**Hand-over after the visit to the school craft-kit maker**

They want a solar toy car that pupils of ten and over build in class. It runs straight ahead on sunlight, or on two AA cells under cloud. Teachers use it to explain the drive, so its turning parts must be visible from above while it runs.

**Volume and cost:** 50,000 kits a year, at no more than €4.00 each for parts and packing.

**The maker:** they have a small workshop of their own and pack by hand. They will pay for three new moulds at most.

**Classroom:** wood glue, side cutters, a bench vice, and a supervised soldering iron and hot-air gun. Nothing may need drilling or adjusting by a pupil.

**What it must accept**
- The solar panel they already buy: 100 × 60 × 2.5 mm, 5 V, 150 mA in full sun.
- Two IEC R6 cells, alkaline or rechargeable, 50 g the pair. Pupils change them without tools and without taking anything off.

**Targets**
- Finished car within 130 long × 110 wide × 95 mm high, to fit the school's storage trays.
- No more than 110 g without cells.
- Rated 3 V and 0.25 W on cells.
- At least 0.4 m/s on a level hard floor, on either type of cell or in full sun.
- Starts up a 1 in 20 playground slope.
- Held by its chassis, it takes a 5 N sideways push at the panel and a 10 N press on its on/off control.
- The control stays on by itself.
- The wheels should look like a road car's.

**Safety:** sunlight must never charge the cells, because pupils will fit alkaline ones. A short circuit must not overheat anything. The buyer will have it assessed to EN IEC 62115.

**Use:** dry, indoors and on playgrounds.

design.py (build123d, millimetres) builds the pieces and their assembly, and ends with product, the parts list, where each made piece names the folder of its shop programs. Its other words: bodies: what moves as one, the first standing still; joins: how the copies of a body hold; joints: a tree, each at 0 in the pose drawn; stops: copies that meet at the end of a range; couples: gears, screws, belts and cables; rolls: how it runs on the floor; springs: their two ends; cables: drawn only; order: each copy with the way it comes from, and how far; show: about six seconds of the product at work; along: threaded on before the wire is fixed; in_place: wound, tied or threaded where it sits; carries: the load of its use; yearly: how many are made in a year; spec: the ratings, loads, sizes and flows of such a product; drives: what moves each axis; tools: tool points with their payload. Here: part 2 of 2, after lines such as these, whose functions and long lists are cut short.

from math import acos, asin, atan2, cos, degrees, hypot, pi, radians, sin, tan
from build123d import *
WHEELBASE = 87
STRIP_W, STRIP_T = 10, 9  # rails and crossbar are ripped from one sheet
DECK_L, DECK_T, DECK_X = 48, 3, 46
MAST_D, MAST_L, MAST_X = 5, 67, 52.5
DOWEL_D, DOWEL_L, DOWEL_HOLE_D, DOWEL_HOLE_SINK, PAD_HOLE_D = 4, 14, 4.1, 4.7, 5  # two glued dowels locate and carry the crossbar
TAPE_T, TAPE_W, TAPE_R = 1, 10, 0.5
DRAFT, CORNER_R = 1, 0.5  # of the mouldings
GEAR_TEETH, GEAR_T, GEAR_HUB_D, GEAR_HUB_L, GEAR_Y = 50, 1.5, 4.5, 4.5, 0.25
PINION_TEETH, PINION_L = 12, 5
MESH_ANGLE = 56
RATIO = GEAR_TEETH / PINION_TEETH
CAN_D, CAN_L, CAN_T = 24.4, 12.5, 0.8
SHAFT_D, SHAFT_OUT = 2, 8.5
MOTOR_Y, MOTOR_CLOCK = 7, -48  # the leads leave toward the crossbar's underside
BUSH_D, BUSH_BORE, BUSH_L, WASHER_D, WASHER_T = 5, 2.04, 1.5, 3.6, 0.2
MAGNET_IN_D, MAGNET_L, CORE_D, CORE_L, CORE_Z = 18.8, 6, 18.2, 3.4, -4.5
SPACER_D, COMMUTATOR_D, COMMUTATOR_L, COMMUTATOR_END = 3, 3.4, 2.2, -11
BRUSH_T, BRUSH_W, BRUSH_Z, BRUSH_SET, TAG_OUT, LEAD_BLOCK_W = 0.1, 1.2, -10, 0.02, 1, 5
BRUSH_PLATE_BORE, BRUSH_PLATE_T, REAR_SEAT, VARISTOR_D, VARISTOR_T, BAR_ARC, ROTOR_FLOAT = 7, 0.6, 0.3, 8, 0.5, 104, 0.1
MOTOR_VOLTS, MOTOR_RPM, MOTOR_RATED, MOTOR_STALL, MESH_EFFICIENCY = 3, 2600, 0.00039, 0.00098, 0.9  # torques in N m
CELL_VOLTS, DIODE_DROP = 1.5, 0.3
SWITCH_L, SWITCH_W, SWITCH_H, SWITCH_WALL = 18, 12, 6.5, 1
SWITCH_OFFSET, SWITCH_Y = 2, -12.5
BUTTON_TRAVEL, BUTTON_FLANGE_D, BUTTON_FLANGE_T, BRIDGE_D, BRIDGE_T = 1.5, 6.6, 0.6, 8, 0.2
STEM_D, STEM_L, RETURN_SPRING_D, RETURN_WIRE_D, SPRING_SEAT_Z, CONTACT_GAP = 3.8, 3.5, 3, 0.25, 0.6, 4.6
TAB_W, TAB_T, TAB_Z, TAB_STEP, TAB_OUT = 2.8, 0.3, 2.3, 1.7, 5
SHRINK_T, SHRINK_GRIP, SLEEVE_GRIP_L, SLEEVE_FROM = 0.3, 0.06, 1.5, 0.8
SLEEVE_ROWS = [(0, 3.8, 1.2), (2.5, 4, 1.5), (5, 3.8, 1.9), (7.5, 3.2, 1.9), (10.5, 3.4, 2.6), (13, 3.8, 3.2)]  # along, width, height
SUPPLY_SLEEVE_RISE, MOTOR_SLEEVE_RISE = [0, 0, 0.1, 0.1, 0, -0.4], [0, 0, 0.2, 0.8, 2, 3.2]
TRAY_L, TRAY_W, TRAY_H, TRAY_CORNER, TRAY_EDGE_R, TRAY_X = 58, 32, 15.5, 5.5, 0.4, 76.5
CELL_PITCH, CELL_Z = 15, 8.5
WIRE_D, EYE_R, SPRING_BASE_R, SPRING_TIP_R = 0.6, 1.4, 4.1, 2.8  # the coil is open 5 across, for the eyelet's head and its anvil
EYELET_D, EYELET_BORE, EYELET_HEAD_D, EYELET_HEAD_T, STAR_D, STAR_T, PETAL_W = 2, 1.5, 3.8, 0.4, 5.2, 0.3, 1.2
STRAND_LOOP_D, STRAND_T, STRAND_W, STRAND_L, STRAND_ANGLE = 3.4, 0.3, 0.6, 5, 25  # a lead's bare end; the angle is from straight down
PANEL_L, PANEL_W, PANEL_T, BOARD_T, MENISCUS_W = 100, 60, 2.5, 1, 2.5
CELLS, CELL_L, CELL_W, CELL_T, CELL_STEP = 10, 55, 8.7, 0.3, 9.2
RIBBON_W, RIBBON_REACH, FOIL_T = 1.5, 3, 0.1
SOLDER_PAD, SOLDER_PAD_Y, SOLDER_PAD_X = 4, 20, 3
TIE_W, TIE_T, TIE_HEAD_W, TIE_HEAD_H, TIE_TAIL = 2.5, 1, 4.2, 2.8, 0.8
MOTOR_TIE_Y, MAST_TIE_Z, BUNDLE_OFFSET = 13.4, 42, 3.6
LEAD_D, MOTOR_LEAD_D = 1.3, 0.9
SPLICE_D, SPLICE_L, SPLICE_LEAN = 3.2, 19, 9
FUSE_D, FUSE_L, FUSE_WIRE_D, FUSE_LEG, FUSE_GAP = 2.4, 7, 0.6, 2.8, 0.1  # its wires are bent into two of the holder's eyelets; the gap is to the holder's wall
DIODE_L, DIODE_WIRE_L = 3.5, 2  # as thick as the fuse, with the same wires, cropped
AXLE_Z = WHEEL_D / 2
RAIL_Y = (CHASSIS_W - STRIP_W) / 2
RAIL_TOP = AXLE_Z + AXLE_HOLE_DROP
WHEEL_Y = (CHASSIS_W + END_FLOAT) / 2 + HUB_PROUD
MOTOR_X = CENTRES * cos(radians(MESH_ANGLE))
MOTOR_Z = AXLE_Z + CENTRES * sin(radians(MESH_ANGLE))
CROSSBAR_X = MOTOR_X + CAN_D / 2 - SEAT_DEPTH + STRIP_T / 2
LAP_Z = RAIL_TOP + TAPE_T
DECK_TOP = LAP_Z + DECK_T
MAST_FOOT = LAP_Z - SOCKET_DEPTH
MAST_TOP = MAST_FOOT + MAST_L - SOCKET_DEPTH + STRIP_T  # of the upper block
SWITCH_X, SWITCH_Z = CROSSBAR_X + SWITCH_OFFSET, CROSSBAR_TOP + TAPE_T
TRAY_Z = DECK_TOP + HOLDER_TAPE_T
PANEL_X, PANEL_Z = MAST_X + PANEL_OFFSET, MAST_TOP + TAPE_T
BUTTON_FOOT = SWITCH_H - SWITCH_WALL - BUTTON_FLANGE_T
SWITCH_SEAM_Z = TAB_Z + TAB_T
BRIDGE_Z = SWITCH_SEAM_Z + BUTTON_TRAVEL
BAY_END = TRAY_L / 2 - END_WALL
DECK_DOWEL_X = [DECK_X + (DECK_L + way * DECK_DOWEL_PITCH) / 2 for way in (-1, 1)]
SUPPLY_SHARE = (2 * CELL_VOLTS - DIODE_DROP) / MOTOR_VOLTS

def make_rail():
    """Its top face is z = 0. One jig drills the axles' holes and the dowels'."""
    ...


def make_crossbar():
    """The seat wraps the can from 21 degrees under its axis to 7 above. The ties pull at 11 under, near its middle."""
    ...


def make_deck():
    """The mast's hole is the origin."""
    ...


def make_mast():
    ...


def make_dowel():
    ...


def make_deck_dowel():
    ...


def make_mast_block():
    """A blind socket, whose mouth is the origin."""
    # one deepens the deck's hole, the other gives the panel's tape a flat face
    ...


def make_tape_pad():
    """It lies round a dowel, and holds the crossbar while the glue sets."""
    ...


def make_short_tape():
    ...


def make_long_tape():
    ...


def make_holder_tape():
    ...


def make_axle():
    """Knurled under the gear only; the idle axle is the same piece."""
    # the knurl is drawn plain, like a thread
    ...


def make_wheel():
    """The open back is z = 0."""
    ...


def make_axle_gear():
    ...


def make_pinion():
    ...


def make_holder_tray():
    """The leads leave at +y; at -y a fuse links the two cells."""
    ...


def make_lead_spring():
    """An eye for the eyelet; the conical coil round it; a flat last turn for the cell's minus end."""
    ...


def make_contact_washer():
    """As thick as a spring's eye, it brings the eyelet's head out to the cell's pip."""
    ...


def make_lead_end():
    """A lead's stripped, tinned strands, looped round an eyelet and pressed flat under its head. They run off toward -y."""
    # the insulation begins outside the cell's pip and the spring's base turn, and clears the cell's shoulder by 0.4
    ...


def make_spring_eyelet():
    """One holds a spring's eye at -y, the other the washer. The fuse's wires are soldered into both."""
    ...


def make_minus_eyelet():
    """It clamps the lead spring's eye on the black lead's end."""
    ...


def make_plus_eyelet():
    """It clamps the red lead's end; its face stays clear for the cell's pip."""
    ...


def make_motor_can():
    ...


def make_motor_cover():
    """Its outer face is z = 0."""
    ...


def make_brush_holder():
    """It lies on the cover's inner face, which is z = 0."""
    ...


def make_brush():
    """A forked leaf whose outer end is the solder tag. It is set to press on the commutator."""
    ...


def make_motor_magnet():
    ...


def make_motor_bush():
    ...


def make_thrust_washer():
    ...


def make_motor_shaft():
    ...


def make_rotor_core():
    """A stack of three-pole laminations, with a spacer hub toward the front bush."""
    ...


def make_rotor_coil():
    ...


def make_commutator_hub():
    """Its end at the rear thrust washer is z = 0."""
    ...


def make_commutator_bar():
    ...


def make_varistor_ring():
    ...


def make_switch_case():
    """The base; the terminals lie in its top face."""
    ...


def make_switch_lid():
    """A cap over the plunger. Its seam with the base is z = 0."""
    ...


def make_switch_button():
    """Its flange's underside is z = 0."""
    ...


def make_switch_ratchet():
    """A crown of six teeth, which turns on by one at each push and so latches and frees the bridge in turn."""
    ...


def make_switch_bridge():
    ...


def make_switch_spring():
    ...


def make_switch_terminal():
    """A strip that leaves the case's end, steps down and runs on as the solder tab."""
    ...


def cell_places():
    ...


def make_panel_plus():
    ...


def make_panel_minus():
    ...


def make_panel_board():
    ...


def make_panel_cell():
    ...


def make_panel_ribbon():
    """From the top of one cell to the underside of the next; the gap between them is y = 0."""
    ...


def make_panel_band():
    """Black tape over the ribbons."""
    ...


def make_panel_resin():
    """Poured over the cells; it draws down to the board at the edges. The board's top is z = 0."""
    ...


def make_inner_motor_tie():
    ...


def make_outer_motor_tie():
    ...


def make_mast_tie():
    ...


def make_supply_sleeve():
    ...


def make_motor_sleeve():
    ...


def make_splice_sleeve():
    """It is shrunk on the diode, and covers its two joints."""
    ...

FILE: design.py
def make_fuse():
    """It lies along x. Its wires are bent toward +y and touch the bores of the two eyelets."""
    x, r = (CELL_PITCH - EYELET_BORE + FUSE_WIRE_D) / 2, FUSE_WIRE_D
    with BuildPart() as fuse:
        Cylinder(FUSE_D / 2, FUSE_L, rotation=(0, 90, 0))
        fillet(fuse.edges().filter_by(GeomType.CIRCLE), CORNER_R)
        with BuildLine() as path:
            Line((-x, FUSE_LEG), (-x, r))
            CenterArc((r - x, r), r, 180, 90)
            Line((r - x, 0), (x - r, 0))
            CenterArc((x - r, r), r, 270, 90)
            Line((x, r), (x, FUSE_LEG))
        wire = path.wire()
        with BuildSketch(Plane(wire @ 0, z_dir=wire % 0)):
            Circle(FUSE_WIRE_D / 2)
        sweep(path=wire)
    return fuse.part


def make_diode():
    """It lies along y, with its cathode at -y."""
    with BuildPart() as diode:
        Cylinder(FUSE_D / 2, DIODE_L, rotation=(90, 0, 0))
        fillet(diode.edges().filter_by(GeomType.CIRCLE), CORNER_R / 2)
        Cylinder(FUSE_WIRE_D / 2, DIODE_L + 2 * DIODE_WIRE_L, rotation=(90, 0, 0))
    return diode.part


# ---------------------------------------------------------------- assembly

NEAR, FAR = Rot(90, 0, 0), Rot(-90, 0, 0)  # a piece's z toward -y, and toward +y
MOTOR = Pos(MOTOR_X, MOTOR_Y, MOTOR_Z) * NEAR * Rot(0, 0, MOTOR_CLOCK)
SWITCH = Pos(SWITCH_X, SWITCH_Y, SWITCH_Z)
NEAR_TAB, FAR_TAB = (SWITCH * Rot(0, 0, turn) * Pos(0, SWITCH_L / 2 + SLEEVE_FROM, TAB_Z - TAB_STEP + TAB_T / 2) for turn in (180, 0))
TRAY = Pos(TRAY_X, 0, TRAY_Z)
PANEL = Pos(PANEL_X, 0, PANEL_Z)
PLUS_END, MINUS_END = (TRAY * Pos(side * CELL_PITCH / 2, BAY_END, CELL_Z) * NEAR * Rot(0, 0, -side * STRAND_ANGLE) for side in (1, -1))
SPLICE = Pos(MAST_X + 5.2, 6, MAST_TIE_Z + 17.5) * Rot(0, SPLICE_LEAN, 0) * NEAR
BRUSH_Y = (COMMUTATOR_D + BRUSH_T) / 2 - BRUSH_SET

if __name__ == "__main__":
    rail, dowel, block, axle, wheel = make_rail(), make_dowel(), make_mast_block(), make_axle(), make_wheel()
    tape_pad, short_tape, long_tape = make_tape_pad(), make_short_tape(), make_long_tape()
    lead_end, brush, bush, washer = make_lead_end(), make_brush(), make_motor_bush(), make_thrust_washer()
    coil, bar, terminal = make_rotor_coil(), make_commutator_bar(), make_switch_terminal()
    deck_dowel, lead_spring, spring_eyelet = make_deck_dowel(), make_lead_spring(), make_spring_eyelet()
    cell, ribbon = make_panel_cell(), make_panel_ribbon()
    assembly = Compound(children=[
        *[Pos(WHEELBASE / 2, y, RAIL_TOP) * rail for y in (RAIL_Y, -RAIL_Y)],  # Rail
        Pos(CROSSBAR_X, 0, LAP_Z) * make_crossbar(),  # Crossbar-1
        *[Pos(CROSSBAR_X, y, RAIL_TOP + (TAPE_T - DOWEL_L) / 2) * dowel for y in (RAIL_Y, -RAIL_Y)],  # Dowel
        *[Pos(x, y, RAIL_TOP + (TAPE_T - DOWEL_L) / 2) * deck_dowel for y in (RAIL_Y, -RAIL_Y) for x in DECK_DOWEL_X],  # Deck dowel
        Pos(MAST_X, 0, LAP_Z) * make_deck(),  # Deck-1
        Pos(MAST_X, 0, MAST_FOOT) * make_mast(),  # Mast-1
        Pos(MAST_X, 0, LAP_Z) * block,  # Mast block-1
        Pos(MAST_X, 0, MAST_TOP - STRIP_T) * Rot(180, 0, 0) * block,  # Mast block-2
        *[Pos(CROSSBAR_X, y, RAIL_TOP) * tape_pad for y in (RAIL_Y, -RAIL_Y)],  # Tape pad
        SWITCH * Pos((TAPE_W - SWITCH_W) / 2, 0, -TAPE_T) * short_tape,  # Short tape-1
        *[Pos(PANEL_X, k * TAPE_W, MAST_TOP) * Rot(0, 0, 90) * short_tape for k in (-1, 0, 1)],  # Short tape
        *[Pos(DECK_X + DECK_L / 2, y, RAIL_TOP) * Rot(0, 0, 90) * long_tape for y in (RAIL_Y, -RAIL_Y)],  # Long tape
        Pos(TRAY_X, 0, DECK_TOP) * make_holder_tape(),  # Holder tape-1
        *[Pos(x, 0, AXLE_Z) * FAR * axle for x in (0, WHEELBASE)],  # Axle
        Pos(0, -WHEEL_Y, AXLE_Z) * NEAR * Rot(0, 0, 6) * wheel,  # Wheel-1
        Pos(0, WHEEL_Y, AXLE_Z) * FAR * wheel,  # Wheel-2
        Pos(WHEELBASE, -WHEEL_Y, AXLE_Z) * NEAR * Rot(0, 0, 17) * wheel,  # Wheel-3
        Pos(WHEELBASE, WHEEL_Y, AXLE_Z) * FAR * wheel,  # Wheel-4
        Pos(0, GEAR_Y, AXLE_Z) * FAR * Rot(0, 0, -MESH_ANGLE) * make_axle_gear(),  # Axle gear-1
        Pos(MOTOR_X, MOTOR_Y - SHAFT_OUT, MOTOR_Z) * FAR * Rot(0, 0, 180 / PINION_TEETH - MESH_ANGLE) * make_pinion(),  # Pinion-1
        MOTOR * make_motor_can(),  # Motor can-1
        MOTOR * Pos(0, 0, -CAN_L) * make_motor_cover(),  # Motor cover-1
        MOTOR * Pos(0, 0, CAN_T - CAN_L) * make_brush_holder(),  # Brush holder-1
        *[MOTOR * Pos(0, y, BRUSH_Z) * brush for y in (BRUSH_Y, -BRUSH_Y)],  # Brush
        MOTOR * Pos(0, 0, CORE_Z - MAGNET_L / 2) * make_motor_magnet(),  # Motor magnet-1
        *[MOTOR * Pos(0, 0, z) * bush for z in (-CAN_T, -CAN_L - REAR_SEAT)],  # Motor bush
        MOTOR * make_motor_shaft(),  # Motor shaft-1
        MOTOR * Pos(0, 0, CORE_Z) * make_rotor_core(),  # Rotor core-1
        *[MOTOR * Pos(0, 0, CORE_Z) * Rot(0, 0, 120 * k) * coil for k in range(3)],  # Rotor coil
        MOTOR * Pos(0, 0, COMMUTATOR_END) * make_commutator_hub(),  # Commutator hub-1
        *[MOTOR * Pos(0, 0, COMMUTATOR_END) * Rot(0, 0, 120 * k) * bar for k in range(3)],  # Commutator bar
        MOTOR * Pos(0, 0, COMMUTATOR_END + COMMUTATOR_L) * make_varistor_ring(),  # Varistor ring-1
        *[MOTOR * Pos(0, 0, z - WASHER_T) * washer for z in (-CAN_T - ROTOR_FLOAT, COMMUTATOR_END)],  # Thrust washer
        Pos(MOTOR_X, MOTOR_TIE_Y - TIE_W / 2 - 0.05, MOTOR_Z) * NEAR * make_inner_motor_tie(),  # Inner motor tie-1
        Pos(MOTOR_X, MOTOR_TIE_Y + TIE_W / 2 + 0.05, MOTOR_Z) * NEAR * make_outer_motor_tie(),  # Outer motor tie-1
        SWITCH * make_switch_case(),  # Switch case-1
        SWITCH * Pos(0, 0, SWITCH_SEAM_Z) * make_switch_lid(),  # Switch lid-1
        SWITCH * Pos(0, 0, BUTTON_FOOT) * make_switch_button(),  # Switch button-1
        SWITCH * Pos(0, 0, BRIDGE_Z + BRIDGE_T) * make_switch_ratchet(),  # Switch ratchet-1
        SWITCH * Pos(0, 0, BRIDGE_Z) * make_switch_bridge(),  # Switch bridge-1
        SWITCH * Pos(0, 0, SPRING_SEAT_Z) * make_switch_spring(),  # Switch spring-1
        *[SWITCH * Rot(0, 0, turn) * terminal for turn in (180, 0)],  # Switch terminal
        NEAR_TAB * make_supply_sleeve(),  # Supply sleeve-1
        FAR_TAB * make_motor_sleeve(),  # Motor sleeve-1
        TRAY * make_holder_tray(),  # Holder tray-1
        TRAY * Pos(CELL_PITCH / 2, WIRE_D / 2 - BAY_END, CELL_Z) * FAR * lead_spring,  # Lead spring-1
        TRAY * Pos(-CELL_PITCH / 2, BAY_END - STRAND_T - WIRE_D / 2, CELL_Z) * NEAR * lead_spring,  # Lead spring-2
        *[place * lead_end for place in (PLUS_END, MINUS_END)],  # Lead end
        *[TRAY * Pos(x, WIRE_D - BAY_END, CELL_Z) * NEAR * spring_eyelet for x in (-CELL_PITCH / 2, CELL_PITCH / 2)],  # Spring eyelet
        TRAY * Pos(-CELL_PITCH / 2, -BAY_END, CELL_Z) * FAR * make_contact_washer(),  # Contact washer-1
        TRAY * Pos(0, -(TRAY_L + FUSE_D) / 2 - FUSE_GAP, CELL_Z) * make_fuse(),  # Fuse-1
        TRAY * Pos(-CELL_PITCH / 2, BAY_END - STRAND_T - WIRE_D, CELL_Z) * FAR * make_minus_eyelet(),  # Minus eyelet-1
        TRAY * Pos(CELL_PITCH / 2, BAY_END - STRAND_T, CELL_Z) * FAR * make_plus_eyelet(),  # Plus eyelet-1
        PANEL * make_panel_board(),  # Panel board-1
        PANEL * make_panel_plus(),  # Panel plus-1
        PANEL * make_panel_minus(),  # Panel minus-1
        *[PANEL * Pos(0, y, BOARD_T) * cell for y in cell_places()],  # Panel cell
        *[PANEL * Pos(0, (k - CELLS / 2) * CELL_STEP, BOARD_T) * ribbon for k in range(CELLS + 1)],  # Panel ribbon
        PANEL * Pos(0, 0, BOARD_T + CELL_T + FOIL_T) * make_panel_band(),  # Panel band-1
        PANEL * Pos(0, 0, BOARD_T) * make_panel_resin(),  # Panel resin-1
        Pos(MAST_X, 0, MAST_TIE_Z) * make_mast_tie(),  # Mast tie-1
        SPLICE * make_splice_sleeve(),  # Splice sleeve-1
        SPLICE * make_diode(),  # Diode-1
    ])


# ---------------------------------------------------------------- leads

UP, DOWN, TO_NEAR, TO_FAR = [0, 0, 1], [0, 0, -1], [0, -1, 0], [0, 1, 0]


def lead(d, colour, *stations):
    """A wire through points (x, y, z) or (x, y, z, heading). Without a heading it follows the circle through its neighbours."""
    points = [Vector(*p[:3]) for p in stations]
    chords = [b - a for a, b in zip(points, points[1:])]
    ways = [chords[0], *(a / a.length ** 2 + b / b.length ** 2 for a, b in zip(chords, chords[1:])), chords[-1]]
    return {"d": d, "finish": colour,
            "through": [["frame", list(p[:3]), p[3] if len(p) > 3 else list(way.normalized())] for p, way in zip(stations, ways)]}


def on(place, x, y, z):
    return tuple((place * Pos(x, y, z)).position)


def through_tie(x, y, way):
    """Two points in the bundle beside the mast; way is 1 going up and -1 going down."""
    return [(MAST_X + x, y, MAST_TIE_Z + way * z, UP if way > 0 else DOWN) for z in (-0.8, 0.8)]


def from_tab(tab, rises, x):
    """From a switch tab's tip out through its sleeve."""
    return [on(tab, x, TAB_OUT - 0.2, 0.1)] + [on(tab, x, row[0], rise) for row, rise in zip(SLEEVE_ROWS[3:], rises[3:])]


def motor_tag(side):
    return on(MOTOR, CAN_D / 2 + TAG_OUT, side * BRUSH_Y, BRUSH_Z)


def solder_pad(end):
    return on(PANEL, end * SOLDER_PAD_X, SOLDER_PAD_Y, 0)


def holder_end(place):
    """Where a holder lead's insulation begins, against the end wall."""
    return on(place, 0, -STRAND_L, LEAD_D / 2)


def into_splice(end, y):
    """In at the sleeve's top (end 1) or bottom (end -1), and along the diode's wire, to which it is soldered."""
    return [on(SPLICE, 0, end * along, y) for along in (SPLICE_L / 2, SPLICE_L / 2 - 1.15, DIODE_L / 2)]


RED, BLACK = "#d0221c plastic", "black plastic"

# One supply rail, fed by the panel (5 V open, 0.15 A in full sun) or by two AA cells (3 V, 2.7 V behind their diode), whichever stands higher.
# The 1 A Schottky diode lies in the cells' lead, cathode toward the holder: the panel cannot charge them, with the switch on or off.
# The panel needs no diode of its own: in the dark, 2.7 V across its ten junctions passes under 1 mA.
# The motor takes 0.075 A at work and 0.15 A stalled. Its only driver and stop is the 1 A latching switch.
# Plus: panel and holder to the near switch tab; far switch tab to the motor.
# Minus: motor and panel to the diode's anode, its cathode to the holder.
# The 0.5 A fuse links the two cells in the holder, so that a short between the holder's own leads must pass it too.
# The diode hangs on these three soldered leads, and the mast's tie takes their pull.
# There is no brake, encoder, sensor or fan.
leads = [
    # near switch tab to the strands under the holder's plus eyelet
    lead(LEAD_D, RED, *from_tab(NEAR_TAB, SUPPLY_SLEEVE_RISE, -0.7), (31, -40, 30), (37.2, -38.7, 28), (43, -30.5, 26.5), (49.5, -20, 27), (51.5, -12, 30), (49.7, -3, 33.9),
         *through_tie(-3.2, 0, 1), (49.8, 3.4, 49.8), (52.7, 11.2, 49.2), (57, 19, 46.3), (61, 29.4, 40.9), (66.8, 30.8, 31),
         on(TRAY, -4.5, 30.6, 2.9), on(TRAY, -0.8, 28.2, 1.9), on(TRAY, 3.2, 26.8, 2.9), holder_end(PLUS_END)),
    # near switch tab to the panel's plus pad
    lead(LEAD_D, RED, *from_tab(NEAR_TAB, SUPPLY_SLEEVE_RISE, 0.7), (29.8, -40.3, 28.8), (35.5, -39, 27), (39.3, -31, 27.3), (42.8, -20, 30), (45.5, -10, 32.5), (47.1, -3.2, 35.9),
         *through_tie(-4.3, -1.1, 1), (47.6, 2, 50.5), (47.3, 6, 57), (49.3, 11.5, 64), (51.8, 17.5, 72.5), solder_pad(-1)),
    # far switch tab to the motor's plus tag, under the crossbar
    lead(MOTOR_LEAD_D, RED, *from_tab(FAR_TAB, MOTOR_SLEEVE_RISE, 0), (30.5, 14.3, 35.5), (37, 12.5, 36), (45, 9.6, 38.5), (48, 9.3, 44.3), (48.4, 5.5, 46.3),
         *through_tie(-3.8, 1.95, -1), (46.4, 5.6, 36.2), (39.5, 11.5, 28.5), (35, 17.3, 21.5), (29.5, 17.5, 18), (22.5, 17.2, 17.8), motor_tag(1)),
    # motor's minus tag to the diode's anode
    lead(MOTOR_LEAD_D, BLACK, motor_tag(-1), (20.5, 18, 15.3), (29.5, 18.7, 17), (35, 18.6, 21.8), (40.5, 13, 27), (45.6, 4.7, 32),
         *through_tie(-5.5, 0, 1), (46.4, 0.8, 50), (44, 2, 58.5), (42, 3.5, 65.5), (44.5, 5, 70.8), (50.7, 5.3, 72.1), (57.2, 5.4, 72.5), *into_splice(1, 0.65)),
    # panel's minus pad to the diode's anode, with its spare length in a loop under the tie
    lead(LEAD_D, BLACK, solder_pad(1), (55.5, 17.8, 72.5), (50.9, 12, 62), (48.6, 6, 55), (49.2, 0.2, 48.6),
         *through_tie(-3, -1.4, -1), (48.3, -3.1, 33.8), (48.5, -2.8, 26.5), (45.1, 3.1, 23.3), (45.4, 7.4, 29.6), (46, 5.6, 33.1),
         *through_tie(-4.3, 1.1, 1), (51.2, 5.1, 49.3), (55.3, 11.2, 49.2), (59.1, 15.3, 53.2), (60.5, 16.4, 63), (61.3, 15.9, 69.7), (60.4, 10.4, 72.8), *into_splice(1, -0.55)),
    # the strands under the holder's minus eyelet to the diode's cathode
    lead(LEAD_D, BLACK, holder_end(MINUS_END), on(TRAY, -3, 26.5, 3.6), on(TRAY, 0.1, 27.5, 3.4), on(TRAY, 2.5, 29.7, 5), (80.1, 30.6, 35.1), (76.5, 30.8, 39), (69, 31.3, 39.3), (63.7, 30.1, 40),
         (59.3, 23.5, 39.5), (56, 14, 37.6), (51.7, 5.8, 34.8), *through_tie(-3, 1.4, 1), (52.5, 4.3, 46.4, [0.8, 0.6, 0]), *into_splice(-1, 0)),
]

MOTOR_NAME = "flat brushed DC motor RF-300, 24.4 x 12.5, 3 V 0.2 W, 2600 rpm, usable to 6 V, knurled shaft end"  # the knurl under the pinion is drawn plain
SWITCH_NAME = "latching push switch KAN-28, 18 x 12, 30 V 1 A"
PANEL_NAME = "epoxy solar panel 100 x 60, 5 V 150 mA"
HOLDER_NAME = "open battery holder 2 x AA, 58 x 32 x 15.5, nickel-plated springs, 150 mm leads, 0.5 A fast pico fuse between its cells"


def part_of(unit, material, finish, grams, **more):
    return {"bought": unit, "material": material, "finish": finish, "grams": grams, **more}


def copies(name, count):
    return [f"{name}-{k + 1}" for k in range(count)]


ROTOR = ["Motor shaft-1", "Rotor core-1", *copies("Rotor coil", 3), "Commutator hub-1", *copies("Commutator bar", 3), "Varistor ring-1", *copies("Thrust washer", 2)]
STATOR = ["Motor can-1", "Motor cover-1", "Brush holder-1", *copies("Brush", 2), "Motor magnet-1", *copies("Motor bush", 2)]
PLUNGER = ["Switch button-1", "Switch ratchet-1", "Switch bridge-1"]
SWITCH_BODY = ["Switch case-1", "Switch lid-1", "Switch spring-1", *copies("Switch terminal", 2)]
HOLDER_PARTS = ["Holder tray-1", *copies("Lead spring", 2), *copies("Lead end", 2), *copies("Spring eyelet", 2), "Contact washer-1", "Minus eyelet-1", "Plus eyelet-1", "Fuse-1"]
PANEL_PARTS = ["Panel board-1", "Panel plus-1", "Panel minus-1", *copies("Panel cell", CELLS), *copies("Panel ribbon", CELLS + 1), "Panel band-1", "Panel resin-1"]

product = {
    "name": "Hybrid solar and battery kit car",
    "yearly": 50000,
    "pieces": {
        "Rail": {"folder": "rail", "material": "plywood", "finish": "plywood"},
        "Crossbar": {"folder": "crossbar", "material": "plywood", "finish": "plywood"},
        "Deck": {"folder": "deck", "material": "plywood", "finish": "plywood"},
        "Mast": {"folder": "mast", "material": "bamboo", "finish": "bamboo"},
        "Dowel": {"folder": "dowel", "material": "bamboo", "finish": "bamboo"},
        "Deck dowel": {"folder": "deck_dowel", "material": "bamboo", "finish": "bamboo"},
        "Mast block": {"folder": "mast_block", "material": "plywood", "finish": "plywood"},
        # the four tapes are polyethylene foam with acrylic adhesive on both faces
        "Tape pad": {"folder": "tape_pad", "material": "foam", "finish": "white foam"},
        "Short tape": {"folder": "short_tape", "material": "foam", "finish": "white foam"},
        "Long tape": {"folder": "long_tape", "material": "foam", "finish": "white foam"},
        "Holder tape": {"folder": "holder_tape", "material": "foam", "finish": "black foam"},
        "Axle": {"folder": "axle", "material": "steel C45", "finish": "nickel"},
        "Wheel": {"folder": "wheel", "material": "PP", "finish": "black plastic"},
        "Axle gear": {"folder": "axle_gear", "material": "acetal (POM)", "finish": "#ff9410 plastic"},
        "Pinion": {"folder": "pinion", "material": "PA6", "finish": "white plastic"},
        "Holder tray": part_of(HOLDER_NAME, "ABS", "black plastic", 4.8),
        "Fuse": part_of(HOLDER_NAME, "ceramic", "green plastic", 0.1),
        "Contact washer": part_of(HOLDER_NAME, "brass C260", "brass", 0.04),
        "Lead spring": part_of(HOLDER_NAME, "spring steel", "nickel", 0.25, flexible=True),
        "Lead end": part_of(HOLDER_NAME, "copper", "tin", 0.02),
        "Spring eyelet": part_of(HOLDER_NAME, "brass C260", "brass", 0.08),
        "Minus eyelet": part_of(HOLDER_NAME, "brass C260", "brass", 0.08),
        "Plus eyelet": part_of(HOLDER_NAME, "brass C260", "brass", 0.08),
        "Motor can": part_of(MOTOR_NAME, "steel DC01", "zinc steel", 8),
        "Motor cover": part_of(MOTOR_NAME, "steel DC01", "zinc steel", 2.3),
        "Brush holder": part_of(MOTOR_NAME, "PA6-GF30", "grey plastic", 0.4),
        "Brush": part_of(MOTOR_NAME, "phosphor bronze", "bronze", 0.013, flexible=True),
        "Motor magnet": part_of(MOTOR_NAME, "ferrite", "dark grey plastic", 4),
        "Motor bush": part_of(MOTOR_NAME, "sintered bronze", "bronze", 0.2),
        "Motor shaft": part_of(MOTOR_NAME, "stainless steel 420", "polished steel", 0.5),
        "Rotor core": part_of(MOTOR_NAME, "electrical steel M400-50A", "steel", 3),
        "Rotor coil": part_of(MOTOR_NAME, "copper", "copper", 0.8),
        "Commutator hub": part_of(MOTOR_NAME, "PA6-GF30", "white plastic", 0.04),
        "Commutator bar": part_of(MOTOR_NAME, "copper", "copper", 0.013),
        "Varistor ring": part_of(MOTOR_NAME, "ceramic", "dark grey plastic", 0.1),
        "Thrust washer": part_of(MOTOR_NAME, "PET", "white plastic", 0.01),
        "Switch case": part_of(SWITCH_NAME, "PA6", "black plastic", 0.55),
        "Switch lid": part_of(SWITCH_NAME, "PA6", "black plastic", 0.75),
        "Switch button": part_of(SWITCH_NAME, "PA6", "black plastic", 0.1),
        "Switch ratchet": part_of(SWITCH_NAME, "acetal (POM)", "white plastic", 0.1),
        "Switch bridge": part_of(SWITCH_NAME, "brass C260", "brass", 0.09),
        "Switch spring": part_of(SWITCH_NAME, "spring steel", "steel", 0.02),
        "Switch terminal": part_of(SWITCH_NAME, "brass C260", "tin", 0.09),
        "Panel board": part_of(PANEL_NAME, "FR4", "black plastic", 11),
        "Panel plus": part_of(PANEL_NAME, "copper", "tin", 0.1),
        "Panel minus": part_of(PANEL_NAME, "copper", "tin", 0.06),
        "Panel cell": part_of(PANEL_NAME, "silicon", "#272f50 plastic", 0.32),
        "Panel ribbon": part_of(PANEL_NAME, "copper", "tin", 0.01),
        "Panel band": part_of(PANEL_NAME, "PET", "black plastic", 0.05),
        "Panel resin": part_of(PANEL_NAME, "resin", "clear", 8.7),
        "Inner motor tie": part_of("nylon cable tie 2.5 x 120, inner", "PA6", "white plastic", 0.35, flexible=True),
        "Outer motor tie": part_of("nylon cable tie 2.5 x 120, outer", "PA6", "white plastic", 0.35, flexible=True),
        "Mast tie": part_of("nylon cable tie 2.5 x 80", "PA6", "white plastic", 0.15, flexible=True),
        # the three sleeves are cross-linked polyolefin
        "Supply sleeve": part_of("heat-shrink tube 4 / 2 x 13, supply side", "LDPE", "black rubber", 0.04, flexible=True),
        "Motor sleeve": part_of("heat-shrink tube 4 / 2 x 13, motor side", "LDPE", "black rubber", 0.04, flexible=True),
        "Splice sleeve": part_of("heat-shrink tube 4 / 2 x 19", "LDPE", "black rubber", 0.05, flexible=True),
        "Diode": part_of("Schottky diode 1S4, R-1 case 2.4 x 3.5, 40 V 1 A", "resin", "black plastic", 0.05),
    },
    "bodies": {
        "frame": ["Rail-1"],
        "driven wheels": ["Axle-1", "Axle gear-1", "Wheel-1", "Wheel-2"],
        "idle wheels": ["Axle-2", "Wheel-3", "Wheel-4"],
        "rotor": [*ROTOR, "Pinion-1"],
        "plunger": PLUNGER,
    },
    "joins": [
        # the tapes stick by their own adhesive
        *[[tape, work, "glue"] for tape, faces in {
            "Tape pad-1": ("Rail-1", "Crossbar-1"), "Tape pad-2": ("Rail-2", "Crossbar-1"),
            "Short tape-1": ("Crossbar-1", "Switch case-1"), **{f"Short tape-{k}": ("Mast block-2", "Panel board-1") for k in (2, 3, 4)},
            "Long tape-1": ("Rail-1", "Deck-1"), "Long tape-2": ("Rail-2", "Deck-1"),
            "Holder tape-1": ("Deck-1", "Holder tray-1")}.items() for work in faces],
        *[[f"Dowel-{k}", work, "glue"] for k in (1, 2) for work in (f"Rail-{k}", "Crossbar-1")],
        *[[f"Deck dowel-{k + 1}", work, "glue"] for k in range(4) for work in (f"Rail-{k // 2 + 1}", "Deck-1")],
        ["Mast block-1", "Deck-1", "glue"], *[["Mast-1", socket, "glue"] for socket in ("Deck-1", "Mast block-1", "Mast block-2")],
        ["Axle gear-1", "Axle-1", "press"], ["Pinion-1", "Motor shaft-1", "press"],
        *[[f"Wheel-{k + 1}", f"Axle-{k // 2 + 1}", "press"] for k in range(4)],
        *[[tie, work, "tie"] for tie in ("Inner motor tie-1", "Outer motor tie-1") for work in ("Motor can-1", "Crossbar-1")],
        ["Mast tie-1", "Mast-1", "tie"],
        # the sleeves are shrunk on with heat
        ["Supply sleeve-1", "Switch terminal-1", "press"], ["Motor sleeve-1", "Switch terminal-2", "press"],
        ["Splice sleeve-1", "Diode-1", "press"],
        *[[layer, "Panel board-1", "glue"] for layer in ("Panel resin-1", "Panel plus-1", "Panel minus-1")],
    ],
    "joints": [
        {"name": "driven axle", "type": "hinge", "on": "frame", "moves": "driven wheels", "at": [0, 0, AXLE_Z], "axis": TO_FAR},
        {"name": "idle axle", "type": "hinge", "on": "frame", "moves": "idle wheels", "at": [WHEELBASE, 0, AXLE_Z], "axis": TO_FAR},
        {"name": "motor", "type": "hinge", "on": "frame", "moves": "rotor", "at": [MOTOR_X, MOTOR_Y, MOTOR_Z], "axis": TO_FAR},
        {"name": "button", "type": "slide", "on": "frame", "moves": "plunger", "at": [SWITCH_X, SWITCH_Y, SWITCH_Z + SWITCH_H], "axis": DOWN, "range": [0, BUTTON_TRAVEL]},
    ],
    "stops": [
        {"joint": "button", "at": 0, "between": ["Switch button-1", "Switch lid-1"]},
        {"joint": "button", "at": BUTTON_TRAVEL, "between": ["Switch bridge-1", "Switch terminal-1"]},
    ],
    "springs": [{"copy": "Switch spring-1", "from": ["frame", list(on(SWITCH, 0, 0, SPRING_SEAT_Z))], "to": ["plunger", list(on(SWITCH, 0, 0, BRIDGE_Z))]}],
    # the pinion drives the gear; the pair is listed from the axle, which the drive is rated at
    "couples": [{"follows": "motor", "drive": "driven axle", "ratio": -RATIO, "between": ["Pinion-1", "Axle gear-1"]}],
    # on cells the axle makes about 350 rpm under load and 560 free: 0.55 and 0.88 m/s, with a stall pull of 0.22 N; rolling with cells takes 0.05 N
    "drives": [{"joint": "driven axle", "by": ["Motor can-1", "Motor shaft-1"], "rated": MOTOR_RATED * RATIO * MESH_EFFICIENCY,
                "peak": MOTOR_STALL * SUPPLY_SHARE * RATIO * MESH_EFFICIENCY, "speed": MOTOR_RPM * SUPPLY_SHARE * 6 / RATIO, "brake": False}],
    "rolls": {"along": [1, 0, 0], "driven_by": "driven axle",
              "wheels": [["driven axle", "Wheel-1"], ["driven axle", "Wheel-2"], ["idle axle", "Wheel-3"], ["idle axle", "Wheel-4"]]},
    "tools": [{"on": "Holder tray-1", "at": [TRAY_X, 0, TRAY_Z + CELL_Z], "payload_kg": 0.05}],
    "carries": [{"on": ["Holder tray-1"], "newtons": 0.5}],
    "cables": leads,
    "order": [
        {"put": ["Rail-1"]},
        # the maker presses the gear on against a stop, before packing
        {"group": "geared axle", "steps": [{"put": ["Axle-1"]}, {"put": ["Axle gear-1"], "from": TO_NEAR, "travel": 45}]},
        {"put": ["@geared axle"], "from": TO_NEAR, "travel": 25},
        {"put": ["Axle-2"], "from": TO_NEAR, "travel": 25},
        {"put": ["Rail-2"], "from": TO_NEAR, "travel": 25},
        {"put": ["Dowel-1", "Dowel-2", *copies("Deck dowel", 4)], "from": UP, "travel": 15},
        {"put": ["Tape pad-1", "Tape pad-2"], "from": UP, "travel": 20},
        # the motor is tied into its seat on the bench; the dowels then space the rails and lead the pinion into mesh
        {"group": "motor", "steps": [
            {"put": STATOR + ROTOR},
            {"put": ["Pinion-1"], "from": TO_NEAR, "travel": 10},
            {"put": ["Crossbar-1"], "from": [1, 0, 0], "travel": 10},
            {"put": ["Inner motor tie-1"], "in_place": "tied"},
            {"put": ["Outer motor tie-1"], "in_place": "tied"}]},
        {"put": ["@motor"], "from": UP, "travel": 30},
        {"put": ["Long tape-1", "Long tape-2"], "from": UP, "travel": 20},
        {"group": "deck", "steps": [{"put": ["Mast block-1"]}, {"put": ["Deck-1"], "from": UP, "travel": 10}, {"put": ["Mast-1"], "from": UP, "travel": 15}]},
        {"put": ["@deck"], "from": UP, "travel": 20},
        {"put": ["Wheel-1", "Wheel-3"], "from": TO_NEAR, "travel": 15},
        {"put": ["Wheel-2", "Wheel-4"], "from": TO_FAR, "travel": 15},
        {"put": ["Short tape-1", "Holder tape-1"], "from": UP, "travel": 20},
        {"put": SWITCH_BODY + PLUNGER, "from": UP, "travel": 20},
        {"put": HOLDER_PARTS, "from": UP, "travel": 25},
        {"put": ["Mast block-2"], "from": UP, "travel": 10},
        *[{"put": [f"Short tape-{k}"], "from": UP, "travel": 10} for k in (2, 3, 4)],
        {"put": PANEL_PARTS, "from": UP, "travel": 15},
        # each sleeve is threaded on its leads, slid over the finished joint and shrunk
        {"group": "splice", "steps": [{"put": ["Diode-1"]}, {"put": ["Splice sleeve-1"], "in_place": "threaded"}]},
        {"put": ["@splice"], "from": TO_FAR, "travel": 15},
        {"put": ["Supply sleeve-1", "Motor sleeve-1"], "in_place": "threaded"},
        {"put": ["Mast tie-1"], "in_place": "tied"},
    ],
    "show": [
        {"move": {"button": BUTTON_TRAVEL}, "seconds": 0.6},
        {"move": {"button": 0}, "seconds": 0.4},
        {"move": {"driven axle": 1080}, "seconds": 4, "steady": True},
        {"move": {"button": BUTTON_TRAVEL}, "seconds": 0.6},
        {"move": {"button": 0}, "seconds": 0.4},
    ],
    "spec": {"size": [117, 100, 86], "grams": 95, "volts": 2 * CELL_VOLTS, "watts": 0.25},  # the mass is an estimate, without cells
}
